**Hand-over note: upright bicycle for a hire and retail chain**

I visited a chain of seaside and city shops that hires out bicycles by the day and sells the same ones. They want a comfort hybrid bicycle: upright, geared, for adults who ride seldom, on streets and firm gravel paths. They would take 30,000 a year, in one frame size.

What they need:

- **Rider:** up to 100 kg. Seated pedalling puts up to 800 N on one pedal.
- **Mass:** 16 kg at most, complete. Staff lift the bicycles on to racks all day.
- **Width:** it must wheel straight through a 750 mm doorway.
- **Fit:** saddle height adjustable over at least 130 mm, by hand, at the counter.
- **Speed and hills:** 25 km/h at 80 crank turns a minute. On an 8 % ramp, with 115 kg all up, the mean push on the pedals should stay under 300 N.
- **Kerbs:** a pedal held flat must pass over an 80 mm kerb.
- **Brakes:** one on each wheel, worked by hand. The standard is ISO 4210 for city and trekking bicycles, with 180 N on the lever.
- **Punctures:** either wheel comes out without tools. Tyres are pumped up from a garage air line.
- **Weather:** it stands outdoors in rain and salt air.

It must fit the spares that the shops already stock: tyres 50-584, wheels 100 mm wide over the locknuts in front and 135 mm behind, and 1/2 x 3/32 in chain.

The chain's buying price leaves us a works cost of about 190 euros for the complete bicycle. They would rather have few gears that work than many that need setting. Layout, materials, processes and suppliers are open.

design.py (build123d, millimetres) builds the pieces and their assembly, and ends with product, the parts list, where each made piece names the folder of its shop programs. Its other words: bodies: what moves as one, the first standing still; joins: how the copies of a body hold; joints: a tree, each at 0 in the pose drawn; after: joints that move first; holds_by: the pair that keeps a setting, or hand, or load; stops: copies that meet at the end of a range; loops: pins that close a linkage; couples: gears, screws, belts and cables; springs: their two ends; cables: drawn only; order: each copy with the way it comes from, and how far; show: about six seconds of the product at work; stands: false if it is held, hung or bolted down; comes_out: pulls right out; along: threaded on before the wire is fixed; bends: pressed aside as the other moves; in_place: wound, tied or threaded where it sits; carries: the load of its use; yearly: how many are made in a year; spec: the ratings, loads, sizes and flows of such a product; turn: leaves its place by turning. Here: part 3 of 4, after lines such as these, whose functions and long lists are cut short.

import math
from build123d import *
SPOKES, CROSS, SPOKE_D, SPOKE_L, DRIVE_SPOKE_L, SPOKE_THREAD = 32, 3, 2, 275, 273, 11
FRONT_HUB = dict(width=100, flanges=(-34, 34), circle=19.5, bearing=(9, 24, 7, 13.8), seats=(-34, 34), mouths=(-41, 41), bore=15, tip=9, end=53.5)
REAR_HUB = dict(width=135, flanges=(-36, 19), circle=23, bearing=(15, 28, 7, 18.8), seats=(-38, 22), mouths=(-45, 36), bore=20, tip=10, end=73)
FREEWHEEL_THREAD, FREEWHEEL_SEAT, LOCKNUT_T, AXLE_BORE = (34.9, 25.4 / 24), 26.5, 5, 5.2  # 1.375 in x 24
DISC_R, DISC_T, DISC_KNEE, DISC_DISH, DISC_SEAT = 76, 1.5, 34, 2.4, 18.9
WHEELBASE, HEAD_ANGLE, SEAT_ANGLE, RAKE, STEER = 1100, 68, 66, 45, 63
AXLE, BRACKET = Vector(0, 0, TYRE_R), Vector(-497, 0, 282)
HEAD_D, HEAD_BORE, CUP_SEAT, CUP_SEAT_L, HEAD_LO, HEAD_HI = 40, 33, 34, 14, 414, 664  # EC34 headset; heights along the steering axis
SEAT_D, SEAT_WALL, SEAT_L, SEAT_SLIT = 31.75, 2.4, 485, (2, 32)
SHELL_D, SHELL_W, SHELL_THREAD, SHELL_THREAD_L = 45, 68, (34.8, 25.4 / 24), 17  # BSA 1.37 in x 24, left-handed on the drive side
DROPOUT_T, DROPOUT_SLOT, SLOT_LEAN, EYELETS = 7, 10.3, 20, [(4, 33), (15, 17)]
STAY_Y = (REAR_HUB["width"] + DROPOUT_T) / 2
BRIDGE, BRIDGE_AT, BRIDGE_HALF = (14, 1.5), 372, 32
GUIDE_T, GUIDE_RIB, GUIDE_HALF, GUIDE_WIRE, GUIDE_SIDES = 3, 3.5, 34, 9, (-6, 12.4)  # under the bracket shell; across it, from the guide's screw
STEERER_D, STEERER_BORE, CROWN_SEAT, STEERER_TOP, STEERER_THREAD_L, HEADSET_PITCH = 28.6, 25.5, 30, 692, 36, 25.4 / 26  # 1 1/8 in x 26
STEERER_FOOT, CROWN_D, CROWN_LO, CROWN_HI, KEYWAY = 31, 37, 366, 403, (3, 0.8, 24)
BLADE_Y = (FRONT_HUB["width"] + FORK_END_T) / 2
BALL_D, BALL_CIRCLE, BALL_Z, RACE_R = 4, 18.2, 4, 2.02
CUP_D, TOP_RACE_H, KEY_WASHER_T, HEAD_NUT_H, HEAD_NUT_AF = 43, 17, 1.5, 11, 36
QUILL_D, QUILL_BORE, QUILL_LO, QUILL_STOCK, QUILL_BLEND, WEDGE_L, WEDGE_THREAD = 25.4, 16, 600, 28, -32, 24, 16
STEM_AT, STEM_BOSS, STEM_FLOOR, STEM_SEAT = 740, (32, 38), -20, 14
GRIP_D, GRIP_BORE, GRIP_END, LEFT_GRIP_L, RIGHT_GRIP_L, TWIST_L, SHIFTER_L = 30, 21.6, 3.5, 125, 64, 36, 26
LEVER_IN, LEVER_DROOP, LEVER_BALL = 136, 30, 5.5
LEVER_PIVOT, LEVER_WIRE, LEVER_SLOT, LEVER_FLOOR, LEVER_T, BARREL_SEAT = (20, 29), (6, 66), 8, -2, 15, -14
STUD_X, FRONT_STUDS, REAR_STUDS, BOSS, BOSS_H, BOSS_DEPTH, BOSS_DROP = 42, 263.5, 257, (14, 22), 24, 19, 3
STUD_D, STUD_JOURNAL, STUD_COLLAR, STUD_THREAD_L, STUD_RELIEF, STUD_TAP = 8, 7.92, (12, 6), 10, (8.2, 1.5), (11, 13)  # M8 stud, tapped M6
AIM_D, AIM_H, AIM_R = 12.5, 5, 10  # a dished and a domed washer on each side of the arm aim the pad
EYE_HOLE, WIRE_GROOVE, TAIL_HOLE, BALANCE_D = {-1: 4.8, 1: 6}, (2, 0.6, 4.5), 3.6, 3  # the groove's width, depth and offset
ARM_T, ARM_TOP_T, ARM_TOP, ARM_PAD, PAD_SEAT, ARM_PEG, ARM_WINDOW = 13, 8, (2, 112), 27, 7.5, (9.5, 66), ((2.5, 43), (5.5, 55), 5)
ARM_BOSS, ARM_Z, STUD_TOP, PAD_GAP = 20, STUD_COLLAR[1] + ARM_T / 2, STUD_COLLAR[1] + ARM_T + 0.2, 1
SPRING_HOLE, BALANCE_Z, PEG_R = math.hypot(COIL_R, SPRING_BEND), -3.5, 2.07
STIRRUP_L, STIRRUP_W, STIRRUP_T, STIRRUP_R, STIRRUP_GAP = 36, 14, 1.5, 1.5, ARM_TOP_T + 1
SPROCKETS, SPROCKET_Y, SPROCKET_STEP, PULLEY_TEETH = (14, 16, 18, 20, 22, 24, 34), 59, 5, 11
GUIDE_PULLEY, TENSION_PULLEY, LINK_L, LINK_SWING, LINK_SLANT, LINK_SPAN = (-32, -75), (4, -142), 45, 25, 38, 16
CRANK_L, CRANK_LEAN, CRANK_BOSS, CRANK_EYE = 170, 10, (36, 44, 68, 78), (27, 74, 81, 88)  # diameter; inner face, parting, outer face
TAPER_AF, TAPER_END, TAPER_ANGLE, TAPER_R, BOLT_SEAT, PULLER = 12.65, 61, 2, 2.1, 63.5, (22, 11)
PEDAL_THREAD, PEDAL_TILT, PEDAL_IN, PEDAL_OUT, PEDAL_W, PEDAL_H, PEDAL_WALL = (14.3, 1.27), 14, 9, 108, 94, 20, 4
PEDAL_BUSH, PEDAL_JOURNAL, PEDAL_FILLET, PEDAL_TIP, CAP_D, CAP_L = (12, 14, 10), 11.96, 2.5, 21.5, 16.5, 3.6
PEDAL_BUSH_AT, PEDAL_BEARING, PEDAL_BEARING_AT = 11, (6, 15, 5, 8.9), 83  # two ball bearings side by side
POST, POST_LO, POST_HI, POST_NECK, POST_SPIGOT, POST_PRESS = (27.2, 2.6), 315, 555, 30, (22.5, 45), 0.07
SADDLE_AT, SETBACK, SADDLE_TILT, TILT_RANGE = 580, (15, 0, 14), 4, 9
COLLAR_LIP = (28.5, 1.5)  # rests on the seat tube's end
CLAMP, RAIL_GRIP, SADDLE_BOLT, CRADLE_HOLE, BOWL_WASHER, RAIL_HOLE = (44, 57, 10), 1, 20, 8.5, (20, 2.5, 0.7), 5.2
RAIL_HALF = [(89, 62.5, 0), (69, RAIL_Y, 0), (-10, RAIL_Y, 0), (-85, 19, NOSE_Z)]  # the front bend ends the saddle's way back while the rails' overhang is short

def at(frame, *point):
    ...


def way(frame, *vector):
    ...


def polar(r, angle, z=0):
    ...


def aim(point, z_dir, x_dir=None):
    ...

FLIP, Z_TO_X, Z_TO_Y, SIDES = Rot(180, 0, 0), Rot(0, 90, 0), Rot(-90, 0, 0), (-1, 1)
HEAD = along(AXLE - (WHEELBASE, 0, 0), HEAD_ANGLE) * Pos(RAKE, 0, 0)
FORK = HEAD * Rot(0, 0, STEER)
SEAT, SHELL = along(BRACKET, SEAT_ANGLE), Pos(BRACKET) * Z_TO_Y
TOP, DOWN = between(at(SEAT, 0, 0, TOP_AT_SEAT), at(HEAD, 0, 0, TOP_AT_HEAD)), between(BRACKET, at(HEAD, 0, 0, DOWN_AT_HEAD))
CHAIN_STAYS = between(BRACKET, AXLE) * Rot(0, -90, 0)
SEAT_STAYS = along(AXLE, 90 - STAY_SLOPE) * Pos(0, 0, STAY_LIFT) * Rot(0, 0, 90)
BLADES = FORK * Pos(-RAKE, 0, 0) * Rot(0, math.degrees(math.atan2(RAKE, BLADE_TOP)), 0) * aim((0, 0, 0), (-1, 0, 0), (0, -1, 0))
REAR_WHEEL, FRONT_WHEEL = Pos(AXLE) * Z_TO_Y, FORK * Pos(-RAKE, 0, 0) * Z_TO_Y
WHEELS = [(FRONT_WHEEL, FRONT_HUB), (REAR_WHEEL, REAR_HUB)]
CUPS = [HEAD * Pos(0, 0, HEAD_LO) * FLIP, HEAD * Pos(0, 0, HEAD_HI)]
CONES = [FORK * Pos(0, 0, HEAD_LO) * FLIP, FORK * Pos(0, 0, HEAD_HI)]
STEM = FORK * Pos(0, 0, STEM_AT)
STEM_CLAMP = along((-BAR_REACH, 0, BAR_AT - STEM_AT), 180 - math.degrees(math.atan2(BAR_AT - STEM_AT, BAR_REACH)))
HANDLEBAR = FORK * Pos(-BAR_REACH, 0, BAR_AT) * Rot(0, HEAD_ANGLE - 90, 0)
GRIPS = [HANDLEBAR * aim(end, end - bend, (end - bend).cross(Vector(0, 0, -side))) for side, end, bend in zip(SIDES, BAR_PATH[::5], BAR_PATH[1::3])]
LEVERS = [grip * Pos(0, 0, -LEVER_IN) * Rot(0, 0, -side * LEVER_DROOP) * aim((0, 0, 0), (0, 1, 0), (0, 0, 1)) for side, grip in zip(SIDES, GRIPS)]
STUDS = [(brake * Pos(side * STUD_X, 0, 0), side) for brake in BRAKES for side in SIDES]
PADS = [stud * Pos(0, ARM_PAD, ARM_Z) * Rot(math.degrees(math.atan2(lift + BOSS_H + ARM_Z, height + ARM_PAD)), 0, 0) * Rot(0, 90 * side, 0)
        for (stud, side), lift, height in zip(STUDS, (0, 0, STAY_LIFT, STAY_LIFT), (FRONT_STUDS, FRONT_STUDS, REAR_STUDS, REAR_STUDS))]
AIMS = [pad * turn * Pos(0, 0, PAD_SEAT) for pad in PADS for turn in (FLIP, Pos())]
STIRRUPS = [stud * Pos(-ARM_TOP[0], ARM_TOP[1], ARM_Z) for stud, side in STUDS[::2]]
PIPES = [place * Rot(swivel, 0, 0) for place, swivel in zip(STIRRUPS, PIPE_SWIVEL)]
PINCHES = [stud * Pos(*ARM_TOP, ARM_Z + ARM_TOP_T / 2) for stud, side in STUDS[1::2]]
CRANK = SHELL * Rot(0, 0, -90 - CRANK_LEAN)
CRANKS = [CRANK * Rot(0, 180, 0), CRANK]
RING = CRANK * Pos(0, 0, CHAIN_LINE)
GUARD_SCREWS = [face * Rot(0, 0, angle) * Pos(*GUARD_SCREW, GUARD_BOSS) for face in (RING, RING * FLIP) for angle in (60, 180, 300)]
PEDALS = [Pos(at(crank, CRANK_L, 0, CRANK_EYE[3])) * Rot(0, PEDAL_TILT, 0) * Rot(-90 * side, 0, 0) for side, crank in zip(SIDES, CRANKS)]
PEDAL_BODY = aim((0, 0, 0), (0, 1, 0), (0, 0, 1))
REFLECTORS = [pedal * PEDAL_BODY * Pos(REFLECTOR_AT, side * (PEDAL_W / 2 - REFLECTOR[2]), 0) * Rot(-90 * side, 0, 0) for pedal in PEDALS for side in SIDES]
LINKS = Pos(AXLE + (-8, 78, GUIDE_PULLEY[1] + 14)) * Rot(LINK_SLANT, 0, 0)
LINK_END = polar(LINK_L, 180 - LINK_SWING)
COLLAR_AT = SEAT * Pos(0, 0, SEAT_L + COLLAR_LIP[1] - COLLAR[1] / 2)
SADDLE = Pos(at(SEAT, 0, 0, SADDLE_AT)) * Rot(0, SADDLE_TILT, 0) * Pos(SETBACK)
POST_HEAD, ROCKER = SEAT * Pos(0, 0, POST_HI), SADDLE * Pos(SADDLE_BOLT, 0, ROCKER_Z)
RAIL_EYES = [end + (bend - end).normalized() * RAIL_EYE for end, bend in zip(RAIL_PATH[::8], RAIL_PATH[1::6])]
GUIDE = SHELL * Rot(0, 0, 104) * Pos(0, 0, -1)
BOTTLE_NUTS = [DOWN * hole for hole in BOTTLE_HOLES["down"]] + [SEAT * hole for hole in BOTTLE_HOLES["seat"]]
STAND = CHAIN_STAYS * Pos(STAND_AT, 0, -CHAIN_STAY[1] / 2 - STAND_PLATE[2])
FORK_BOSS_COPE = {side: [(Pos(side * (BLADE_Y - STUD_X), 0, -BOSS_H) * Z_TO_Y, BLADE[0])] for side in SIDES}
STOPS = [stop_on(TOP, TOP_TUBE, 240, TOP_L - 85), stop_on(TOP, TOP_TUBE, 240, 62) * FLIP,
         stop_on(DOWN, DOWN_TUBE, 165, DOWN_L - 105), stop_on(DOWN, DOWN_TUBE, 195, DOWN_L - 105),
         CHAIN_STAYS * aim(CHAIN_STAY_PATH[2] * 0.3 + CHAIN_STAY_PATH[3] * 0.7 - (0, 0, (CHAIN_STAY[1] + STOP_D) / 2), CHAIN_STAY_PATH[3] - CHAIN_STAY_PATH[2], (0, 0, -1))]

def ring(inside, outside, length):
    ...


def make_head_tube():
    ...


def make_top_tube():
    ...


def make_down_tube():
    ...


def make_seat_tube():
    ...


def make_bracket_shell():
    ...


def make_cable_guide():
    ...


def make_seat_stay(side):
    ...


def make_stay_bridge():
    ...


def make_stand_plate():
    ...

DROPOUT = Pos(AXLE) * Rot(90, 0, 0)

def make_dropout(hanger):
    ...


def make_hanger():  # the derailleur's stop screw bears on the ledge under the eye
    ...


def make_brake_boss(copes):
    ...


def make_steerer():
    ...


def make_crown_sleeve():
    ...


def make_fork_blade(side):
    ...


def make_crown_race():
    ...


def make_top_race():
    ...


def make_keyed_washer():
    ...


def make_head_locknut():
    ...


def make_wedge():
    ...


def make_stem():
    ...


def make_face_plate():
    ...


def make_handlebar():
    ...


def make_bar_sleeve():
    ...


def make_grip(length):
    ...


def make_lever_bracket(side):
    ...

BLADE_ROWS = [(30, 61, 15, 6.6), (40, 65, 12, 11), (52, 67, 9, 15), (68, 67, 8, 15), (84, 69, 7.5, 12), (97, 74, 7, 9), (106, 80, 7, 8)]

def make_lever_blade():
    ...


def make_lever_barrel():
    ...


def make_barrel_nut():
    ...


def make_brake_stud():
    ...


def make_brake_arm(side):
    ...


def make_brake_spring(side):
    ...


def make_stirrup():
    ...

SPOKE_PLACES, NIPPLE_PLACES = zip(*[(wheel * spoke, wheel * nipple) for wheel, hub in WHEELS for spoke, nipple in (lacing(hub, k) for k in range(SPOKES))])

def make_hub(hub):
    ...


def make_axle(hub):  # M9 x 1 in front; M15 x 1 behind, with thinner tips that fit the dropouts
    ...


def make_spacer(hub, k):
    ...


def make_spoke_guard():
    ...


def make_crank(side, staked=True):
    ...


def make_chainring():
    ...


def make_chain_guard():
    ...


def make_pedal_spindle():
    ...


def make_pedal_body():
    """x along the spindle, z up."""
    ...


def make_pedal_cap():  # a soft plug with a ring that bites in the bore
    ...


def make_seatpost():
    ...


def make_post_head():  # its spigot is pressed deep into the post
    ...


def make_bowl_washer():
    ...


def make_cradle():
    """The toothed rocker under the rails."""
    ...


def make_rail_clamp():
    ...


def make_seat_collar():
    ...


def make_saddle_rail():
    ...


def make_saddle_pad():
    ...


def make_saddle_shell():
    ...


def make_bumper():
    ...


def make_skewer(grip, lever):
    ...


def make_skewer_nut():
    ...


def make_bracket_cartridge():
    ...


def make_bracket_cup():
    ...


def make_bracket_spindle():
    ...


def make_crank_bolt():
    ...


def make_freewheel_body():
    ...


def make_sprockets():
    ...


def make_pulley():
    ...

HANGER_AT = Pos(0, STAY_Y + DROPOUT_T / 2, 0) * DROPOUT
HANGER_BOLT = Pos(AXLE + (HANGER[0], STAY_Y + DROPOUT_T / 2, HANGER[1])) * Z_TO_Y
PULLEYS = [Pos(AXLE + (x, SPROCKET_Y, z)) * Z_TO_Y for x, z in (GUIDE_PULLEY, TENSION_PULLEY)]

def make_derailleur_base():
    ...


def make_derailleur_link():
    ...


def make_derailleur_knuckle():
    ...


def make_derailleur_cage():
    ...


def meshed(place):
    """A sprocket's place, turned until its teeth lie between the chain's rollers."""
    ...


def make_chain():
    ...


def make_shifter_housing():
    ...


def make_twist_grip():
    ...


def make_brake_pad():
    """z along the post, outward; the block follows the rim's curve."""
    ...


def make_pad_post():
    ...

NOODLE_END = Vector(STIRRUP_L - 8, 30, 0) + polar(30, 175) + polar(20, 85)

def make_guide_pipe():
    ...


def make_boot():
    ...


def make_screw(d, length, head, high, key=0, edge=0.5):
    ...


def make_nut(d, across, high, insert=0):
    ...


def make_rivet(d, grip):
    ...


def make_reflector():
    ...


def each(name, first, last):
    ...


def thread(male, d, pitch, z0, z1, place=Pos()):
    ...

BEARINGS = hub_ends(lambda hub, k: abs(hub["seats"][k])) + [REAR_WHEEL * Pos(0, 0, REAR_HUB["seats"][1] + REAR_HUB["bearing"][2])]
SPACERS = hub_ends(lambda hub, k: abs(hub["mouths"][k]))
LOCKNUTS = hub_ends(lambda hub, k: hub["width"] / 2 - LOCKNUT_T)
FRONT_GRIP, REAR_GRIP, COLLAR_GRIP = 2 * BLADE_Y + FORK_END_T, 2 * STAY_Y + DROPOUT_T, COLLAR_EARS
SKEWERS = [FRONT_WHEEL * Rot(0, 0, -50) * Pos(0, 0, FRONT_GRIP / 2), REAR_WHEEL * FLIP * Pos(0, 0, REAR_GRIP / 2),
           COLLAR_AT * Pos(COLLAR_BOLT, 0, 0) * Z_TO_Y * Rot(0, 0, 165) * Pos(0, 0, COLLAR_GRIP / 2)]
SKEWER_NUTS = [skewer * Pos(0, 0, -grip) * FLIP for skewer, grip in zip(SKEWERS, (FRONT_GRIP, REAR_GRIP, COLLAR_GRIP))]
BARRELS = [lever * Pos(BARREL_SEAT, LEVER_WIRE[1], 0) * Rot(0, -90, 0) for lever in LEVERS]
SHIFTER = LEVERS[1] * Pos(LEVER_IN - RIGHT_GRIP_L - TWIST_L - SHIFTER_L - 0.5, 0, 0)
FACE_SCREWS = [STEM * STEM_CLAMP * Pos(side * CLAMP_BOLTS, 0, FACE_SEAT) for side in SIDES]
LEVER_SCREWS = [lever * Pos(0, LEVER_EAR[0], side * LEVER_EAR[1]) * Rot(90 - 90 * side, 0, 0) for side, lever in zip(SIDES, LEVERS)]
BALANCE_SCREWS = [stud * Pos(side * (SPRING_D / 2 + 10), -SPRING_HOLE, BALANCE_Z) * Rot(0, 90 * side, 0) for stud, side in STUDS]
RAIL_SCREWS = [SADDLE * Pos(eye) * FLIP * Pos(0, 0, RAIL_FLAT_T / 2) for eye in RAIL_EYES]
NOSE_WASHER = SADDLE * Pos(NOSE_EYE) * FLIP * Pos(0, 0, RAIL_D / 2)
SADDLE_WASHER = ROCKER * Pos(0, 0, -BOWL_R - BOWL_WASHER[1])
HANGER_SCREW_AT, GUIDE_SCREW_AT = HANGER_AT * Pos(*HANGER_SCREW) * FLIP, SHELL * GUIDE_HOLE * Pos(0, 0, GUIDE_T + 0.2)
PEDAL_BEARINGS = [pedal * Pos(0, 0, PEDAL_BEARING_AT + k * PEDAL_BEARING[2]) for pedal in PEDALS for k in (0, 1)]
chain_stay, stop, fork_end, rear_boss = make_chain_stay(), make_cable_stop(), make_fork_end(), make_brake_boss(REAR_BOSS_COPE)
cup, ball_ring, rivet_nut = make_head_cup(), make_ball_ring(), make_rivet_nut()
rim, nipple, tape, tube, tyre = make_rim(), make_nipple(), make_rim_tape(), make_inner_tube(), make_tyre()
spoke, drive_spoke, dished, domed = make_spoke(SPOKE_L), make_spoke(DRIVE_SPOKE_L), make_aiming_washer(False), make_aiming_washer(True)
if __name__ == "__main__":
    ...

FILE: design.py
    stud, pad, pad_post, stirrup, pipe, boot = make_brake_stud(), make_brake_pad(), make_pad_post(), make_stirrup(), make_guide_pipe(), make_boot()
    arms, springs = ({side: make(side) for side in SIDES} for make in (make_brake_arm, make_brake_spring))
    blade, barrel, barrel_nut, guard = make_lever_blade(), make_lever_barrel(), make_barrel_nut(), make_chain_guard()
    pedal, spindle, cap, reflector = make_pedal_body(), make_pedal_spindle(), make_pedal_cap(), make_reflector()
    link, pulley, bumper, crank_bolt, skewer_nut = make_derailleur_link(), make_pulley(), make_bumper(), make_crank_bolt(), make_skewer_nut()
    m3x10, button, m5x16 = make_screw(3, 10, 5.6, 2.4, 0, 1.3), make_screw(5, 16, 9.5, 2.75, 3, 2.3), make_screw(5, 16, 8.5, 5, 4)
    m6x10, m6x20, st3x19, st5x32 = make_screw(6, 10, 10, 6, 5), make_screw(6, 20, 10, 6, 5), make_screw(3.5, 19, 6.6, 2.9, 0, 1.2), make_screw(4.8, 32, 9.1, 4, 0, 1.6)
    washer, nut = ring(6.4, 12, 1.6), make_nut(6, 10, 5.2)
    assembly = Compound(children=[
        SHELL * make_bracket_shell(),  # Bracket shell-1
        SEAT * make_seat_tube(),  # Seat tube-1
        DOWN * make_down_tube(),  # Down tube-1
        TOP * make_top_tube(),  # Top tube-1

        HEAD * Pos(0, 0, HEAD_LO) * make_head_tube(),  # Head tube-1
        *[CHAIN_STAYS * turn * chain_stay for turn in (FLIP, Pos())],  # Chain stay
        SEAT_STAYS * make_seat_stay(-1),  # Left seat stay-1
        SEAT_STAYS * make_seat_stay(1),  # Right seat stay-1
        SEAT_STAYS * Pos(0, BRIDGE_AT, 0) * make_stay_bridge(),  # Stay bridge-1
        STAND * make_stand_plate(),  # Stand plate-1
        Pos(0, -STAY_Y, 0) * DROPOUT * make_dropout(False),  # Left dropout-1
        Pos(0, STAY_Y, 0) * DROPOUT * make_dropout(True),  # Right dropout-1
        HANGER_AT * make_hanger(),  # Hanger-1
        HANGER_SCREW_AT * make_screw(4, 8, 7.6, 2.2, 2.5, 1.8),  # Hanger screw-1
        *[place * rear_boss for place, _ in STUDS[2:]],  # Rear boss
        *[place * stop for place in STOPS],  # Cable stop
        GUIDE * make_cable_guide(),  # Cable guide-1
        GUIDE_SCREW_AT * make_screw(5, 10, 9.5, 2.75, 3, 2.3),  # Guide screw-1
        *[place * rivet_nut for place in BOTTLE_NUTS],  # Rivet nut
        *[place * Pos(0, 0, 1) * button for place in BOTTLE_NUTS],  # Bottle screw

        FORK * make_steerer(),  # Steerer-1

        FORK * Pos(0, 0, CROWN_LO) * make_crown_sleeve(),  # Crown sleeve-1
        BLADES * make_fork_blade(-1),  # Right fork blade-1
        BLADES * make_fork_blade(1),  # Left fork blade-1
        *[BLADES * aim((side * BLADE_Y, 0, 0), (side, 0, 0), (0, 1, 0)) * fork_end for side in SIDES],  # Fork end
        STUDS[0][0] * make_brake_boss(FORK_BOSS_COPE[-1]),  # Right fork boss-1
        STUDS[1][0] * make_brake_boss(FORK_BOSS_COPE[1]),  # Left fork boss-1
        *[place * cup for place in CUPS],  # Head cup
        *[place * Pos(0, 0, BALL_Z) * ball_ring for place in CUPS],  # Ball ring
        CONES[0] * make_crown_race(),  # Crown race-1
        CONES[1] * make_top_race(),  # Top race-1
        CONES[1] * Pos(0, 0, TOP_RACE_H) * make_keyed_washer(),  # Keyed washer-1
        CONES[1] * Pos(0, 0, TOP_RACE_H + KEY_WASHER_T) * make_head_locknut(),  # Head locknut-1

        FORK * Pos(0, 0, QUILL_LO) * make_wedge(),  # Wedge-1
        STEM * make_stem(),  # Stem-1
        STEM * Pos(0, 0, STEM_SEAT) * make_screw(8, 180, 13, 8, 6),  # Stem bolt-1
        STEM * STEM_CLAMP * make_face_plate(),  # Face plate-1
        *[place * m6x20 for place in FACE_SCREWS],  # Face screw
        HANDLEBAR * make_handlebar(),  # Handlebar-1
        HANDLEBAR * Z_TO_Y * make_bar_sleeve(),  # Bar sleeve-1
        GRIPS[0] * make_grip(LEFT_GRIP_L),  # Left grip-1
        GRIPS[1] * make_grip(RIGHT_GRIP_L),  # Right grip-1
        SHIFTER * make_shifter_housing(),  # Shifter housing-1
        SHIFTER * Pos(SHIFTER_L, 0, 0) * Z_TO_X * make_twist_grip(),  # Twist grip-1
        LEVERS[0] * make_lever_bracket(-1),  # Left lever bracket-1
        LEVERS[1] * make_lever_bracket(1),  # Right lever bracket-1
        *[place * m5x16 for place in LEVER_SCREWS],  # Lever screw
        *[place * blade for place in LEVERS],  # Lever blade
        *[place * Pos(*LEVER_PIVOT, LEVER_T / 2) * make_rivet(5, LEVER_T) for place in LEVERS],  # Lever rivet
        *[place * barrel for place in BARRELS],  # Lever barrel
        *[place * barrel_nut for place in BARRELS],  # Barrel nut

        *[place * stud for place, _ in STUDS],  # Brake stud
        *[place * springs[-1] for place, _ in STUDS[::2]],  # Stirrup arm spring
        *[place * springs[1] for place, _ in STUDS[1::2]],  # Pinch arm spring
        *[place * Pos(0, 0, ARM_Z) * arms[-1] for place, _ in STUDS[::2]],  # Stirrup arm
        *[place * Pos(0, 0, ARM_Z) * arms[1] for place, _ in STUDS[1::2]],  # Pinch arm
        *[place * Pos(0, 0, STUD_TOP) * washer for place, _ in STUDS],  # Washer
        *[place * Pos(0, 0, STUD_TOP + 1.6) * m6x10 for place, _ in STUDS],  # Brake screw
        *[place * m3x10 for place in BALANCE_SCREWS],  # Balance screw
        *[place * pad for place in PADS],  # Brake pad
        *[place * pad_post for place in PADS],  # Pad post
        *[place * dished for place in AIMS],  # Dished washer
        *[place * domed for place in AIMS],  # Domed washer
        *[place * Pos(0, 0, AIM_H) * washer for place in AIMS[1::2]],  # Washer
        *[place * Pos(0, 0, AIM_H + 1.6) * nut for place in AIMS[1::2]],  # Pad nut
        *[place * washer for place in PINCHES],  # Washer
        *[place * Pos(0, 0, 1.6) * m6x10 for place in PINCHES],  # Pinch screw
        *[place * stirrup for place in STIRRUPS],  # Stirrup
        *[place * Pos(0, 0, STIRRUP_GAP / 2 + STIRRUP_T) * make_rivet(4, STIRRUP_GAP + 2 * STIRRUP_T) for place in STIRRUPS],  # Stirrup rivet
        *[place * pipe for place in PIPES],  # Guide pipe
        *[place * Pos(STIRRUP_L + STIRRUP_T + 0.5, 0, 0) * Z_TO_X * boot for place in STIRRUPS],  # Boot

        FRONT_WHEEL * make_hub(FRONT_HUB),  # Front hub-1
        REAR_WHEEL * make_hub(REAR_HUB),  # Rear hub-1
        FRONT_WHEEL * make_axle(FRONT_HUB),  # Front axle-1
        REAR_WHEEL * make_axle(REAR_HUB),  # Rear axle-1
        *[place * ring(9, 13.8, 7) for place in BEARINGS[:2]],  # Front inner ring
        *[place * ring(14.4, 24, 7) for place in BEARINGS[:2]],  # Front outer ring
        *[place * ring(15, 18.8, 7) for place in BEARINGS[2:]],  # Rear inner ring
        *[place * ring(19.4, 28, 7) for place in BEARINGS[2:]],  # Rear outer ring
        *[place * make_spacer(FRONT_HUB, 0) for place in SPACERS[:2]],  # Front spacer
        SPACERS[2] * make_spacer(REAR_HUB, 0),  # Left rear spacer-1
        SPACERS[3] * make_spacer(REAR_HUB, 1),  # Right rear spacer-1
        *[place * make_nut(9, 15, LOCKNUT_T) for place in LOCKNUTS[:2]],  # Front locknut
        *[place * make_nut(15, 19, LOCKNUT_T) for place in LOCKNUTS[2:]],  # Rear locknut
        *[wheel * rim for wheel, _ in WHEELS],  # Rim
        *[place * spoke for place in SPOKE_PLACES[:SPOKES] + SPOKE_PLACES[SPOKES::2]],  # Spoke
        *[place * drive_spoke for place in SPOKE_PLACES[SPOKES + 1::2]],  # Drive spoke
        *[place * nipple for place in NIPPLE_PLACES],  # Nipple
        *[wheel * tape for wheel, _ in WHEELS],  # Rim tape
        *[wheel * tube for wheel, _ in WHEELS],  # Inner tube
        *[wheel * tyre for wheel, _ in WHEELS],  # Tyre
        SKEWERS[0] * make_skewer(FRONT_GRIP, 62),  # Front skewer-1
        SKEWERS[1] * make_skewer(REAR_GRIP, 42),  # Rear skewer-1
        SKEWERS[2] * make_skewer(COLLAR_GRIP, 56),  # Collar lever-1
        *[place * skewer_nut for place in SKEWER_NUTS],  # Skewer nut

        REAR_WHEEL * Pos(0, 0, FREEWHEEL_SEAT - DISC_T) * make_spoke_guard(),  # Spoke guard-1
        REAR_WHEEL * make_freewheel_body(),  # Freewheel body-1
        meshed(REAR_WHEEL * Pos(0, 0, SPROCKET_Y)) * Pos(0, 0, -SPROCKET_Y) * make_sprockets(),  # Sprockets-1
        HANGER_BOLT * make_derailleur_base(),  # Derailleur base-1
        *[LINKS * Pos(0, y, 0) * Rot(0, 0, 180 - LINK_SWING) * link for y in (0, LINK_SPAN)],  # Derailleur link
        PULLEYS[0] * make_derailleur_knuckle(),  # Derailleur knuckle-1
        PULLEYS[0] * make_derailleur_cage(),  # Derailleur cage-1
        *[meshed(place) * pulley for place in PULLEYS],  # Pulley
        Pos() * make_chain(),  # Chain-1
        SHELL * make_bracket_cartridge(),  # Bracket cartridge-1
        SHELL * FLIP * Pos(0, 0, SHELL_W / 2) * make_bracket_cup(),  # Bracket cup-1
        CRANK * make_bracket_spindle(),  # Bracket spindle-1
        CRANKS[0] * make_crank(-1),  # Left crank-1
        CRANKS[1] * make_crank(1),  # Right crank-1
        *[place * Pos(0, 0, BOLT_SEAT) * crank_bolt for place in CRANKS],  # Crank bolt
        RING * make_chainring(),  # Chainring-1
        *[place * guard for place in (RING, RING * FLIP)],  # Chain guard
        *[place * st3x19 for place in GUARD_SCREWS],  # Guard screw
        PEDALS[0] * spindle,  # Left pedal spindle-1
        PEDALS[1] * spindle,  # Right pedal spindle-1
        *[place * PEDAL_BODY * pedal for place in PEDALS],  # Pedal body
        *[place * Pos(0, 0, PEDAL_BUSH_AT) * ring(*PEDAL_BUSH) for place in PEDALS],  # Pedal bush
        *[place * ring(6, 8.9, 5) for place in PEDAL_BEARINGS],  # Pedal inner ring
        *[place * ring(9.3, 15, 5) for place in PEDAL_BEARINGS],  # Pedal outer ring
        *[place * Pos(0, 0, PEDAL_BEARING_AT + 10) * ring(6.1, 8, 3) for place in PEDALS],  # Pedal sleeve
        *[place * Pos(0, 0, PEDAL_BEARING_AT + 13) * make_nut(6, 10, 5.2, 1.8) for place in PEDALS],  # Pedal nut
        *[place * Pos(0, 0, PEDAL_OUT + 1) * cap for place in PEDALS],  # Pedal cap
        *[place * reflector for place in REFLECTORS],  # Reflector

        COLLAR_AT * make_seat_collar(),  # Seat collar-1
        SEAT * Pos(0, 0, POST_LO) * make_seatpost(),  # Seatpost-1
        POST_HEAD * make_post_head(),  # Post head-1
        SADDLE * Pos(SADDLE_BOLT, 0) * make_cradle(),  # Cradle-1
        SADDLE * make_rail_clamp(),  # Rail clamp-1
        SADDLE_WASHER * make_bowl_washer(),  # Saddle washer-1
        SADDLE_WASHER * FLIP * make_screw(8, 50, 13, 8, 6),  # Saddle bolt-1
        SADDLE * make_saddle_rail(),  # Saddle rail-1
        *[SADDLE * Pos(eye) * bumper for eye in RAIL_EYES],  # Bumper
        *[place * st5x32 for place in RAIL_SCREWS],  # Bumper screw
        NOSE_WASHER * ring(6.4, 18, 1.6),  # Nose washer-1
        NOSE_WASHER * Pos(0, 0, 1.6) * make_screw(4.8, 19, 9.1, 4, 0, 1.6),  # Nose screw-1
        SADDLE * make_saddle_shell(),  # Saddle shell-1
        SADDLE * make_saddle_pad(),  # Saddle pad-1
    ])

# Forgings, rims and the welded frame of this alloy are solution treated, quenched and aged to T6
ALLOY, STEEL, CAST = "aluminium 6061-T6", "mild steel S235", "aluminium A380"
SILVER, BLUE, BLACK, PLASTIC, RUBBER = "#c4c6c0 paint", "#1a48cc paint", "black paint", "black plastic", "black rubber"


def made(material, finish, *names, **more):
    return {name: {"folder": name.lower().replace(" ", "_"), "material": material, "finish": finish, **more} for name in names}


def bought(what, *names, **more):
    return {name: {"bought": what, **more} for name in names}


def screw(size, *names):
    return bought(size, *names, finish="stainless steel")


def skewer(name, what, grip):
    """Its cam lever is shut past centre, and drawn as one with the rod"""
    return bought(what, name, material="steel", finish="blackened steel", threads=[thread(True, 5, 0.8, -grip - 12, -grip + 2)])


BOSS_THREADS = [thread(False, STUD_D, 1.25, -STUD_RELIEF[1], -STUD_THREAD_L), thread(False, 3, 0.5, -BOSS[0] / 2, BOSS[0] / 2, Pos(0, -SPRING_HOLE, BALANCE_Z) * Z_TO_X)]
DERAILLEUR, SHIFTER_UNIT, FREEWHEEL, CARTRIDGE = "rear derailleur, 7 speeds, sprung", "twist shifter, 7 speeds, indexed, with clamp", "freewheel 14-34, 7 speeds, with pawls", "bottom bracket cartridge 68 x 122, square taper"
# The threads of the left pedal and of the bracket cartridge are left-handed, so that pedalling tightens them; they are listed without their hand
# Brake studs, brake screws and balance screws have a locking patch on their threads
PIECES = {
    **made(ALLOY, SILVER, "Seat tube", "Down tube", "Top tube", "Chain stay", "Left seat stay", "Right seat stay", "Stay bridge", "Stand plate", "Left dropout", "Right dropout", "Cable stop"),
    **made(ALLOY, SILVER, "Bracket shell"), **made(ALLOY, BLUE, "Head tube"), **made(ALLOY, SILVER, "Rear boss", threads=BOSS_THREADS),
    **made("structural steel S355", BLUE, "Steerer", threads=[thread(True, STEERER_D, HEADSET_PITCH, STEERER_TOP, STEERER_TOP - STEERER_THREAD_L)]),
    **made("structural steel S355", BLUE, "Crown sleeve", "Left fork blade", "Right fork blade", "Fork end"),
    **made(STEEL, BLUE, "Left fork boss", "Right fork boss", threads=BOSS_THREADS),
    **made("case-hardening steel 16MnCr5", "blackened steel", "Head cup", "Crown race"),
    **made("case-hardening steel 16MnCr5", "blackened steel", "Top race", threads=[thread(False, STEERER_D, HEADSET_PITCH, 2.6, TOP_RACE_H)]),
    **made("steel DC01", "zinc steel", "Keyed washer"), **made("structural steel S355", "zinc steel", "Stirrup"),
    **made("sintered steel", "blackened steel", "Head locknut", threads=[thread(False, STEERER_D, HEADSET_PITCH, 0, HEAD_NUT_H)]),
    **made(ALLOY, BLACK, "Stem", "Face plate", "Stirrup arm", "Pinch arm"),
    **made(ALLOY, BLACK, "Seatpost", "Post head", "Seat collar", "Cradle", "Rail clamp", "Saddle washer", "Hanger", "Rim", "Front hub", "Rear hub", "Front spacer", "Left rear spacer", "Right rear spacer"),
    **made(ALLOY, BLACK, "Left crank", threads=[thread(False, *PEDAL_THREAD, *CRANK_EYE[1::2], Pos(CRANK_L, 0))]),
    **made(ALLOY, BLACK, "Right crank", set=True, threads=[thread(False, *PEDAL_THREAD, *CRANK_EYE[1::2], Pos(CRANK_L, 0))]),
    **made(ALLOY, "aluminium", "Wedge", "Lever blade"), **made("structural steel S355", BLACK, "Handlebar", "Bar sleeve", "Chainring"), **made("alloy steel 42CrMo4", BLACK, "Saddle rail"),
    **made("TPE", RUBBER, "Left grip", "Right grip", "Pedal cap"), **made("rubber EPDM", RUBBER, "Bumper"), **made("foam", "#26262a plastic", "Saddle pad"),

    **made(CAST, BLACK, "Left lever bracket", "Right lever bracket", threads=[thread(False, 8, 1, BARREL_SEAT, LEVER_FLOOR, Pos(0, LEVER_WIRE[1]) * Z_TO_X)]),
    **made(ALLOY, "aluminium", "Lever barrel", threads=[thread(True, 8, 1, -10, 4.2)]), **made(ALLOY, "aluminium", "Barrel nut", threads=[thread(False, 8, 1, 0, 4)]),
    **made("bolt steel 23MnB4", "zinc steel", "Brake stud", threads=[thread(True, 8, 1.25, -STUD_THREAD_L, -1.25)]),
    **made("stainless spring steel 301", "stainless steel", "Stirrup arm spring", "Pinch arm spring", flexible=True),
    **made("stainless steel 304", "blackened steel", "Spoke", "Drive spoke", flexible=True), **made("alloy steel 42CrMo4", "blackened steel", "Front axle", "Rear axle"),
    **made("alloy steel 42CrMo4", "blackened steel", "Left pedal spindle", "Right pedal spindle", threads=[thread(True, *PEDAL_THREAD, -12, -3)]),
    **made("PP", PLASTIC, "Chain guard"), **made("PP-GF30", PLASTIC, "Pedal body"), **made("acetal (POM)", PLASTIC, "Cable guide"), **made("PA6-GF30", PLASTIC, "Saddle shell"), **made("PC", "#a39883 plastic", "Spoke guard"),
    **bought("blind rivet nut M5, flat head, sheet 0.5-3, steel", "Rivet nut", material="zinc steel", finish="zinc steel", threads=[thread(False, 5, 0.8, -6.5, -12)]),
    **screw("ISO7380 M5x16", "Bottle screw"), **screw("ISO4762 M8x180", "Stem bolt"), **screw("ISO4762 M6x20", "Face screw"), **screw("ISO4762 M5x16", "Lever screw"),
    **screw("ISO4762 M6x10", "Brake screw", "Pinch screw"), **screw("ISO7045 M3x10", "Balance screw"), **screw("ISO4762 M8x50", "Saddle bolt"),
    **screw("ISO7380 M4x8", "Hanger screw"), **screw("ISO7380 M5x10", "Guide screw"),
    **screw("TAPPING 3.5x19", "Guard screw"), **screw("TAPPING 4.8x32", "Bumper screw"), **screw("TAPPING 4.8x19", "Nose screw"),
    **bought("ISO7089 M6", "Washer"), **bought("ISO4032 M6", "Pad nut"), **bought("ISO7040 M6", "Pedal nut"),     **bought("axle locknut M15 x 1", "Rear locknut", material="steel", finish="blackened steel", threads=[thread(False, 15, 1, 0, LOCKNUT_T)]),
    **bought("RIVET 5x15", "Lever rivet"), **bought("RIVET 4x12", "Stirrup rivet"),
    **bought("BEARING 609-2RS", "Front inner ring", "Front outer ring", material="steel", finish="steel"),
    **bought("BEARING 6902-2RS", "Rear inner ring", "Rear outer ring", material="steel", finish="steel"), **bought("BEARING 696", "Pedal inner ring", "Pedal outer ring"),
    **bought("large or penny washer ISO7093 M6, 18 x 1.6, zinc steel", "Nose washer", material="mild steel", finish="zinc steel"),
    **bought("wrapped composite bush 12 x 14 x 10", "Pedal bush", material="mild steel strip with sintered bronze and PTFE lining", finish="tin-plated steel"),
    **bought("spacer sleeve 6.1 x 8 x 3", "Pedal sleeve", material="steel", finish="zinc steel"),
    **bought("axle locknut M9 x 1", "Front locknut", material="steel", finish="blackened steel", threads=[thread(False, 9, 1, 0, LOCKNUT_T)]),
    **bought("caged ball ring, 22 balls 4 mm", "Ball ring", material="steel", finish="steel"),
    **bought("spoke nipple 14G x 14", "Nipple", material="brass", finish="nickel", threads=[thread(False, SPOKE_D, 0.45, -9, 1.6)]),
    **bought("bicycle tyre 50-584, wire beads", "Tyre", material="rubber", finish="#38342f rubber", grams=750),
    **bought("inner tube 584 x 50 with car valve", "Inner tube", material="butyl rubber", finish=RUBBER, grams=190),
    **bought("high-pressure rim tape 584 x 13, for double-wall rims", "Rim tape", material="TPU", finish=RUBBER),
    **skewer("Front skewer", "quick-release skewer for 100 mm hubs", FRONT_GRIP), **skewer("Rear skewer", "quick-release skewer for 135 mm hubs", REAR_GRIP),
    **skewer("Collar lever", "quick-release seat bolt M5", COLLAR_GRIP),
    **bought("quick-release nut M5", "Skewer nut", material="steel", finish="blackened steel", grams=8, threads=[thread(False, 5, 0.8, 0, 14)]),
    **bought("V-brake pad 55 mm with M6 post", "Brake pad", material="rubber", finish=RUBBER),
    **bought("V-brake pad 55 mm with M6 post", "Pad post", material="steel", finish="blackened steel", threads=[thread(True, 6, 1, PAD_SEAT + AIM_H + 9, 0)]),
    **bought("dished washer M6 for V-brake pads", "Dished washer", material="aluminium", finish="aluminium"),
    **bought("domed washer M6 for V-brake pads", "Domed washer", material="aluminium", finish="aluminium"),
    **bought("V-brake guide pipe", "Guide pipe", material="aluminium", finish="aluminium"), **bought("V-brake cable boot", "Boot", material="rubber", finish=RUBBER),
    **bought("bicycle roller chain 1/2 x 3/32 in, 122 links", "Chain", material="steel", finish="#4a3a32 paint", grams=340),
    **bought(FREEWHEEL, "Freewheel body", material="steel", finish="blackened steel", grams=140, threads=[thread(False, *FREEWHEEL_THREAD, FREEWHEEL_SEAT + 2, 38)]),
    **bought(FREEWHEEL, "Sprockets", material="steel", finish="blackened steel", grams=380),
    **bought(DERAILLEUR, "Derailleur base", material="steel", finish=BLACK, grams=90, threads=[thread(True, 10, 1, -DROPOUT_T, 0)]),
    **bought(DERAILLEUR, "Derailleur link", material="steel", finish=BLACK), **bought(DERAILLEUR, "Derailleur knuckle", "Derailleur cage", material="steel", finish=BLACK, grams=65),
    **bought(DERAILLEUR, "Pulley", material="acetal", finish=PLASTIC),
    **bought(SHIFTER_UNIT, "Shifter housing", "Twist grip", material="PA6", finish=PLASTIC),
    **bought(CARTRIDGE, "Bracket cartridge", material="steel", finish="blackened steel", grams=130, threads=[thread(True, *SHELL_THREAD, SHELL_W / 2 - 14, SHELL_W / 2)]),
    **bought(CARTRIDGE, "Bracket spindle", material="steel", finish="blackened steel", grams=160, threads=[thread(False, 8, 1, side * TAPER_END, side * (TAPER_END - 18)) for side in SIDES]),
    **bought("bottom bracket cup 1.37 in x 24", "Bracket cup", material="steel", finish="blackened steel", threads=[thread(True, *SHELL_THREAD, -14, 0)]),
    **bought("crank bolt M8 x 1", "Crank bolt", material="steel", finish="blackened steel", threads=[thread(True, 8, 1, -18, 0)]),
    **bought("pedal reflector, amber", "Reflector", material="PC", finish="#d9741a plastic"),
}


def ones(*names):
    return [f"{name}-1" for name in names]


def hinge(name, on, moves, place, **more):
    return {"name": name, "type": "hinge", "on": on, "moves": moves, "at": place.position, "axis": way(place, 0, 0, 1), **more}


def put(copy, place, *vector, travel=60):
    return {"put": [copy], "from": way(place, *vector).normalized(), "travel": travel}


def puts(name, places, first=1, travel=40):
    """Each copy comes down its own z axis."""
    return [put(f"{name}-{k}", place, 0, 0, 1, travel=travel) for k, place in enumerate(places, first)]


SPOKE_NAMES = [each("Spoke", 1, SPOKES), each("Spoke", SPOKES + 1, SPOKES + SPOKES // 2) + each("Drive spoke", 1, SPOKES // 2)]


def wheel_copies(k, end):
    return [f"{end} hub-1", *each(f"{end} outer ring", 1, k + 1), *SPOKE_NAMES[k - 1], *each("Nipple", SPOKES * k - SPOKES + 1, SPOKES * k),
            *[f"{name}-{k}" for name in ("Rim", "Rim tape", "Inner tube", "Tyre")]]


def wheel_steps(k, end, spacers):
    wheel, first = WHEELS[k - 1][0], SPOKES * (k - 1)
    bearing = lambda n: {"put": [f"{end} inner ring-{n}", f"{end} outer ring-{n}"], "from": way(wheel, 0, 0, SIDES[n > 1]), "travel": 60}
    return [{"put": [f"{end} hub-1"]}, bearing(1), put(f"{end} axle-1", wheel, 0, 0, 1, travel=150), *[bearing(n) for n in range(2, k + 2)],
            *[put(name, wheel, 0, 0, side) for name, side in zip(spacers, SIDES)], *puts(f"{end} locknut", LOCKNUTS[2 * k - 2:2 * k]),
            {"put": SPOKE_NAMES[k - 1], "in_place": "threaded"}, put(f"Rim-{k}", wheel, 0, 0, 1, travel=120),
            *puts("Nipple", NIPPLE_PLACES[first:first + SPOKES], first + 1),
            *[{"put": [f"{name}-{k}"], "in_place": "opened"} for name in ("Rim tape", "Inner tube", "Tyre")]]  # stretched or levered over the rim's edge


def arm_steps(n):
    """One brake arm, built aside and put on its stud."""
    (stud, side), k, pad = STUDS[n - 1], (n + 1) // 2, PADS[n - 1]
    kind = "Pinch arm" if side > 0 else "Stirrup arm"
    top = [put(f"Washer-{8 + k}", stud, 0, 0, 1), put(f"Pinch screw-{k}", stud, 0, 0, 1)] if side > 0 else [
        {"group": f"stirrup {k}", "steps": [{"put": [f"Stirrup-{k}"]}, {"put": [f"Guide pipe-{k}"], "path": [way(stud, -10, 0, 0), way(stud, 0, 60, 0)]}, put(f"Boot-{k}", stud, 1, 0, 0)]},
        put(f"@stirrup {k}", stud, 1, 0, 0), put(f"Stirrup rivet-{k}", stud, 0, 0, 1)]
    return [put(f"Brake stud-{n}", stud, 0, 0, 1), put(f"{kind} spring-{k}", stud, 0, 0, 1), put(f"Balance screw-{n}", stud, side, 0, 0, travel=20),
            {"group": f"arm {n}", "steps": [{"put": [f"{kind}-{k}"]}, *puts("Dished washer", AIMS[2 * n - 2:2 * n], 2 * n - 1), *puts("Domed washer", AIMS[2 * n - 2:2 * n], 2 * n - 1),
                                            put(f"Pad post-{n}", pad, 0, 0, -1) | {"put": [f"Brake pad-{n}", f"Pad post-{n}"]},
                                            put(f"Washer-{4 + n}", pad, 0, 0, 1), put(f"Pad nut-{n}", pad, 0, 0, 1), *top]},
            put(f"@arm {n}", stud, 0, 0, 1, travel=30), put(f"Washer-{n}", stud, 0, 0, 1), put(f"Brake screw-{n}", stud, 0, 0, 1)]


def lever_steps(k, hand):
    lever = LEVERS[k - 1]
    return [{"group": f"{hand} lever", "steps": [
        {"put": [f"{hand} lever bracket-1"]}, put(f"Lever blade-{k}", lever, 1, 0, 0), put(f"Lever rivet-{k}", lever, 0, 0, 1),
        put(f"Barrel nut-{k}", lever, -1, 0, 0), put(f"Lever barrel-{k}", lever, -1, 0, 0)]},
        put(f"@{hand} lever", lever, 1, 0, 0, travel=160), put(f"Lever screw-{k}", LEVER_SCREWS[k - 1], 0, 0, 1)]


def pedal_steps(k, hand):
    pedal = PEDALS[k - 1]
    return [{"group": f"{hand} pedal", "steps": [
        {"put": [f"Pedal body-{k}"]}, put(f"Pedal bush-{k}", pedal, 0, 0, -1), put(f"{hand} pedal spindle-1", pedal, 0, 0, -1, travel=110),
        *[{"put": [f"Pedal inner ring-{n}", f"Pedal outer ring-{n}"], "from": way(pedal, 0, 0, 1), "travel": 40} for n in (2 * k - 1, 2 * k)],
        *[put(f"Pedal {name}-{k}", pedal, 0, 0, 1) for name in ("sleeve", "nut", "cap")], *puts("Reflector", REFLECTORS[2 * k - 2:2 * k], 2 * k - 1)]},
        put(f"@{hand} pedal", pedal, 0, 0, 1)]


def through(body, place, point, *direction):
    return [body, at(place, *point), way(place, *direction).normalized()]


def stop_ends(k, side):
    return through("frame", STOPS[k], (0, 0, 0), 0, 0, side)


def brake_end(k, end):
    """The wire from the guide pipe across to the pinch screw; pipe and stirrup are taken to move with their arm"""
    pipe, pinch = PIPES[k], PINCHES[k]
    return [through(f"{end} stirrup arm", pipe, NOODLE_END, *polar(-1, 85)), through(f"{end} stirrup arm", pipe, (STIRRUP_L - 8, 0, 0), 1, 0, 0),
            through(f"{end} stirrup arm", pipe, (STIRRUP_L + 27, 0, 0), 1, 0, 0), through(f"{end} pinch arm", pinch, (-8, WIRE_GROOVE[2], -0.2), 1, 0, 0),
            through(f"{end} pinch arm", pinch, (8, WIRE_GROOVE[2], -0.2), 1, 0, 0)]


FRONT_HOUSING = [through("fork", BARRELS[0], (0, 0, 12), 0, 0, 1), through("fork", FORK, (-150, -66, 729), -0.4, 0.8, -0.4), through("fork", FORK, (-160, 27, 639), 0.1, 0.5, -0.9),
                 through("fork", FORK, (-112, 54, 500), 0.4, 0, -0.9), brake_end(0, "front")[0]]
REAR_HOUSING = [through("fork", BARRELS[1], (0, 0, 12), 0, 0, 1), through("fork", FORK, (-130, 69, 733), 0.1, -0.7, -0.7), through("fork", FORK, (-70, 12, 645), 0.6, -0.4, -0.7),
                through("frame", HEAD, (5, -27, 598), 0.9, 0, -0.4), stop_ends(0, -1)]
REAR_LOOP = [stop_ends(1, 1), through("frame", SEAT, (-12, -28, 405), 1, -0.5, -0.1), brake_end(1, "rear")[0]]
SHIFT_HOUSING = [through("fork", SHIFTER, (6, 34, 18), 0, 1, 0), through("fork", SHIFTER, (-1, 76, 9), -0.3, 1, -0.5),
                 through("fork", FORK, (-130, 159, 618), 0, -0.3, -1), through("fork", FORK, (-110, 108, 484), 0.5, -0.6, -0.6),
                 through("frame", HEAD, (-12, 36, 446), 0.9, -0.3, -0.3), stop_ends(2, -1)]
UNDER_BRACKET = [through("frame", GUIDE, polar(SHELL_D / 2 + GUIDE_T + 0.6, angle, GUIDE_WIRE), *polar(1, angle - 90)) for angle in (GUIDE_HALF, 6, -22)]
SHIFT_LOOP = [stop_ends(4, 1), through("frame", Pos(AXLE), (-70, 86, -26), 1, 0.3, 0.3), through("frame", Pos(AXLE), (10, 104, 14), 1, 0, 0.1), through("frame", Pos(AXLE), (62, 94, -20), 0, 0, -1), through("frame", LINKS, (30, 12, -4), -1, 0, 0)]
NIPPLES = [through(f"{hand} lever", lever, LEVER_WIRE, -1, 0, 0) for hand, lever in zip(("left", "right"), LEVERS)]
WIRE_CAP = [through("front pinch arm", PINCHES[0], point, 1, -0.4, 0) for point in ((48, -22, 0), (58, -26, 0))]  # crimped on the wire's end
DONUT = [through("frame", STOPS[1], (0, 0, z), 0, 0, -1) for z in (-50, -60)]  # keeps the bare wire off the top tube's paint
WIRES = [[NIPPLES[0], *FRONT_HOUSING, *brake_end(0, "front")[1:], WIRE_CAP[1]],
         [NIPPLES[1], *REAR_HOUSING, *REAR_LOOP, *brake_end(1, "rear")[1:]],
         [through("twist grip", SHIFTER, (6, 6.5, 11.5), 0, 1, 0.3), *SHIFT_HOUSING, *UNDER_BRACKET, *SHIFT_LOOP,
          through("frame", LINKS, (-8, -8, -4), -1, 0.3, 0), through("outer link", LINKS, polar(34, 180 - LINK_SWING, -4) + (0, LINK_SPAN, 0), -0.5, 1, 0)]]

BLADE_TIP, WIRE_ARM = Vector(BLADE_ROWS[-1][:2]) - LEVER_PIVOT, Vector(LEVER_WIRE) - LEVER_PIVOT
LEVER_PULL = math.degrees(math.atan2(BLADE_TIP.Y, BLADE_TIP.X) + math.asin((LEVER_PIVOT[1] - GRIP_D / 2 - LEVER_BALL) / BLADE_TIP.length))  # until the blade meets the grip
ARM_SWING = math.degrees((WIRE_ARM.rotate(Axis.Z, -LEVER_PULL) - WIRE_ARM).X / 2 / ARM_TOP[1])  # two arms share the wire's pull; the pads meet the rim at a third of it
POST_DOWN = SEAT_L + COLLAR_LIP[1] - POST_HI  # until the post's head meets the collar
RAIL_TRAVEL = [SADDLE_BOLT + side * (CLAMP[0] / 2 + short) - RAIL_HALF[k][0] for k, side, short in ((1, 1, 4), (2, -1, 1))]  # until the rails' bends meet the cradle and the clamp
CAGE_SWING = 65  # forward, as the largest sprocket draws chain
ARMS = [f"{end} {kind} arm" for end in ("front", "rear") for kind in ("stirrup", "pinch")]
ARM_NAMES = [f"{kind} arm-{k}" for k in (1, 2) for kind in ("Stirrup", "Pinch")]
SPRING_NAMES = [f"{kind} arm spring-{k}" for k in (1, 2) for kind in ("Stirrup", "Pinch")]
FRAME_WELDS = [("Seat tube-1", "Bracket shell-1"), ("Down tube-1", "Bracket shell-1"), ("Down tube-1", "Seat tube-1"), ("Top tube-1", "Seat tube-1"), ("Top tube-1", "Head tube-1"),
               ("Down tube-1", "Head tube-1"), ("Cable stop-1", "Top tube-1"), ("Cable stop-2", "Top tube-1"), ("Cable stop-3", "Down tube-1"), ("Cable stop-4", "Down tube-1"),
               ("Cable stop-5", "Chain stay-2"), ("Crown sleeve-1", "Steerer-1")]
for k, hand in enumerate(("Left", "Right"), 1):
    FRAME_WELDS += [(f"Chain stay-{k}", name) for name in ones("Bracket shell", "Stand plate", f"{hand} dropout")]
    FRAME_WELDS += [(f"{hand} seat stay-1", name) for name in [*ones("Seat tube", "Stay bridge", f"{hand} dropout"), f"Rear boss-{k}"]]
    FRAME_WELDS += [(f"{hand} fork blade-1", name) for name in [*ones("Crown sleeve", f"{hand} fork boss"), f"Fork end-{3 - k}"]]
PRESSED = [("Crown race-1", "Steerer-1"), ("Post head-1", "Seatpost-1"), ("Rear outer ring-3", "Rear hub-1"), ("Left grip-1", "Handlebar-1"), ("Right grip-1", "Handlebar-1"),
           ("Left crank-1", "Bracket spindle-1"), ("Right crank-1", "Bracket spindle-1")]  # their bolts draw the cranks up the tapers; drawn without the squeeze
for k in (1, 2):
    PRESSED += [(f"Head cup-{k}", "Head tube-1"), (f"Front outer ring-{k}", "Front hub-1"), (f"Rear outer ring-{k}", "Rear hub-1"), (f"Boot-{k}", f"Guide pipe-{k}")]
    PRESSED += [(f"Tyre-{k}", f"Rim-{k}"), (f"Rim tape-{k}", f"Rim-{k}")]  # air holds the beads under the rim's hooks, and the tape is drawn as stretched
    PRESSED += [(name, f"Pedal body-{k}") for name in (f"Pedal bush-{k}", *each("Pedal outer ring", 2 * k - 1, 2 * k), f"Pedal cap-{k}")]
CLAMPED = [("Left lever bracket-1", "Handlebar-1"), ("Right lever bracket-1", "Handlebar-1"), ("Shifter housing-1", "Handlebar-1"), ("Face plate-1", "Bar sleeve-1"),
           ("Seat collar-1", "Seat tube-1"), ("Stem-1", "Steerer-1")]  # the bolt jams wedge and quill in the steerer; the stem's 40 mm of height setting is no joint
ALL_DERAILLEUR = [*ones("Derailleur base", "Derailleur knuckle", "Derailleur cage"), *each("Derailleur link", 1, 2), *each("Pulley", 1, 2)]

product = {
    "name": "Comfort hybrid bicycle",
    "yearly": 30000,
    "pieces": PIECES,
    "bodies": {
        "frame": ["Seat tube-1"],
        "fork": [*ones("Steerer", "Crown sleeve", "Left fork blade", "Right fork blade", "Left fork boss", "Right fork boss", "Crown race", "Top race", "Keyed washer", "Head locknut",
                       "Wedge", "Stem", "Stem bolt", "Face plate", "Handlebar", "Bar sleeve", "Left grip", "Right grip", "Shifter housing", "Left lever bracket", "Right lever bracket",
                       "Stirrup arm spring", "Pinch arm spring", "Front axle", "Front skewer", "Skewer nut"),
                 *[f"{name}-{k}" for k in (1, 2) for name in ("Fork end", "Face screw", "Lever screw", "Lever rivet", "Lever barrel", "Barrel nut", "Brake stud", "Washer",
                                                              "Brake screw", "Balance screw", "Front inner ring", "Front spacer", "Front locknut")]],
        "front wheel": wheel_copies(1, "Front"),
        "rear wheel": wheel_copies(2, "Rear") + ones("Spoke guard", "Freewheel body"),
        "sprockets": ["Sprockets-1"],
        "post": ones("Seatpost", "Post head"), "cradle": ones("Cradle", "Rail clamp"), "saddle bolt": ones("Saddle bolt", "Saddle washer"),
        "saddle": [*ones("Saddle rail", "Nose washer", "Nose screw", "Saddle shell", "Saddle pad"), *each("Bumper", 1, 2), *each("Bumper screw", 1, 2)],
        "cranks": [*ones("Bracket spindle", "Left crank", "Right crank", "Chainring", "Left pedal spindle", "Right pedal spindle"), *each("Guard screw", 1, 6), *each("Pedal inner ring", 1, 4),
                   *[f"{name}-{k}" for k in (1, 2) for name in ("Crank bolt", "Chain guard", "Pedal sleeve", "Pedal nut")]],
        **{f"{hand} pedal": [f"Pedal {name}-{k}" for name in ("body", "bush", "cap")] + each("Pedal outer ring", 2 * k - 1, 2 * k) + each("Reflector", 2 * k - 1, 2 * k)
           for k, hand in ((1, "left"), (2, "right"))},
        "left lever": ["Lever blade-1"], "right lever": ["Lever blade-2"], "twist grip": ["Twist grip-1"],
        **{body: [arm, f"Brake pad-{n}", f"Pad post-{n}", f"Washer-{4 + n}", f"Pad nut-{n}", *each("Dished washer", 2 * n - 1, 2 * n), *each("Domed washer", 2 * n - 1, 2 * n)]
           + ([] if n % 2 else [f"Pinch screw-{n // 2}", f"Washer-{8 + n // 2}"])
           for n, (body, arm) in enumerate(zip(ARMS, ARM_NAMES), 1)},
        **{f"{end} {names[0].lower()}": [f"{name}-{k}" for name in names] for k, end in ((1, "front"), (2, "rear")) for names in (("Stirrup", "Stirrup rivet"), ("Guide pipe", "Boot"))},
        "inner link": ["Derailleur link-1"], "outer link": ["Derailleur link-2"], "knuckle": ["Derailleur knuckle-1"], "cage": ["Derailleur cage-1"],
        "guide pulley": ["Pulley-1"], "tension pulley": ["Pulley-2"],
    },
    "joins": [*[[a, b, "weld"] for a, b in FRAME_WELDS],  # TIG
              *[[a, b, "press"] for a, b in PRESSED], *[[a, b, "clamp"] for a, b in CLAMPED],
              *[[f"Rivet nut-{k}", "Down tube-1" if k < 3 else "Seat tube-1", "crimp"] for k in range(1, 5)],
              *[[f"Reflector-{n}", f"Pedal body-{(n + 1) // 2}", "snap"] for n in range(1, 5)],
              *[[f"Stirrup rivet-{k}", f"Stirrup-{k}", "stake"] for k in (1, 2)], ["Right crank-1", "Chainring-1", "stake"], ["Saddle pad-1", "Saddle shell-1", "glue"],
              ["Bar sleeve-1", "Handlebar-1", "solder"]],  # brazed by torch

    "joints": [
        hinge("steer", "frame", "fork", HEAD, range=[-2 * STEER - 10, 10], holds_by="hand"),  # no stop but the cables' slack
        hinge("front wheel", "fork", "front wheel", FRONT_WHEEL * FLIP),
        hinge("rear wheel", "frame", "rear wheel", REAR_WHEEL * FLIP),
        hinge("coast", "rear wheel", "sprockets", REAR_WHEEL, holds_by=["Sprockets-1", "Freewheel body-1"]),  # the pawls hold forward only
        hinge("cranks", "frame", "cranks", SHELL * FLIP),
        hinge("left pedal", "cranks", "left pedal", PEDALS[0] * FLIP), hinge("right pedal", "cranks", "right pedal", PEDALS[1]),
        *[hinge(f"{hand} lever", "fork", f"{hand} lever", lever * Pos(*LEVER_PIVOT) * FLIP, range=[0, LEVER_PULL], holds_by="hand") for hand, lever in zip(("left", "right"), LEVERS)],
        # with the guide pipe unhooked the arms also swing outward and let the tyre pass; only their braking stroke is a range
        *[hinge(body, "fork" if n < 2 else "frame", body, stud * Rot(90 - 90 * side, 0, 0), range=[0, ARM_SWING]) for n, (body, (stud, side)) in enumerate(zip(ARMS, STUDS))],
        *[hinge(f"{end} stirrup", f"{end} stirrup arm", f"{end} stirrup", place, slack=True) for end, place in zip(("front", "rear"), STIRRUPS)],
        *[hinge(f"{end} guide pipe", f"{end} stirrup", f"{end} guide pipe", place * Pos(STIRRUP_L, 0, 0) * Z_TO_X, slack=True) for end, place in zip(("front", "rear"), STIRRUPS)],
        {"name": "saddle height", "type": "slide", "on": "frame", "moves": "post", "at": at(SEAT, 0, 0, SEAT_L), "axis": way(SEAT, 0, 0, 1),
         "range": [POST_DOWN, SEAT_L - POST_LO], "comes_out": True, "holds_by": ["Seat tube-1", "Seatpost-1"]},
        {"name": "saddle tilt", "type": "turn-slide", "on": "post", "moves": "cradle", "at": ROCKER.position, "axis": way(ROCKER, 0, 0, 1), "about": [0, 1, 0],
         "range": {"slide": [0, 1], "turn": [-TILT_RANGE, TILT_RANGE]}, "after": {"saddle bolt": 288, "saddle tilt.slide": 1}, "holds_by": ["Cradle-1", "Post head-1"]},
        {"name": "saddle bolt", "type": "screw", "on": "cradle", "moves": "saddle bolt", "at": SADDLE_WASHER.position, "axis": way(ROCKER, 0, 0, -1), "pitch": 1.25,
         "range": [0, 2880], "comes_out": True},
        {"name": "saddle reach", "type": "slide", "on": "cradle", "moves": "saddle", "at": SADDLE.position, "axis": way(SADDLE, 1, 0, 0),
         "range": RAIL_TRAVEL, "holds_by": ["Rail clamp-1", "Saddle rail-1"]},
        hinge("shift", "fork", "twist grip", SHIFTER * Z_TO_X, range=[0, 100], holds_by=["Twist grip-1", "Shifter housing-1"]),
        # the chain is drawn rigid on the smallest sprocket; it really follows the cage, and pulls it forward against its spring
        hinge("outer link", "frame", "outer link", LINKS * Pos(0, LINK_SPAN, 0), range=[0, 2 * LINK_SWING]),
        hinge("inner link", "frame", "inner link", LINKS), hinge("knuckle", "outer link", "knuckle", LINKS * Pos(LINK_END) * Pos(0, LINK_SPAN, 0)),
        hinge("cage", "knuckle", "cage", PULLEYS[0], range=[0, CAGE_SWING], holds_by="load"),
        hinge("guide pulley", "cage", "guide pulley", PULLEYS[0]), hinge("tension pulley", "cage", "tension pulley", PULLEYS[1] * FLIP),
    ],
    "loops": [{"between": ["inner link", "knuckle"], "at": at(LINKS, *LINK_END), "axis": way(LINKS, 0, 0, 1)}],
    "stops": [*[{"joint": f"{hand} lever", "at": end, "between": [f"Lever blade-{k}", f"{hand.title()} {piece}-1"]}
                for k, hand in ((1, "left"), (2, "right")) for end, piece in ((0, "lever bracket"), (LEVER_PULL, "grip"))],
              {"joint": "saddle height", "at": POST_DOWN, "between": ["Post head-1", "Seat collar-1"]},
              *[{"joint": "saddle reach", "at": end, "between": ["Saddle rail-1", stop]} for end, stop in zip(RAIL_TRAVEL, ones("Cradle", "Rail clamp"))]],
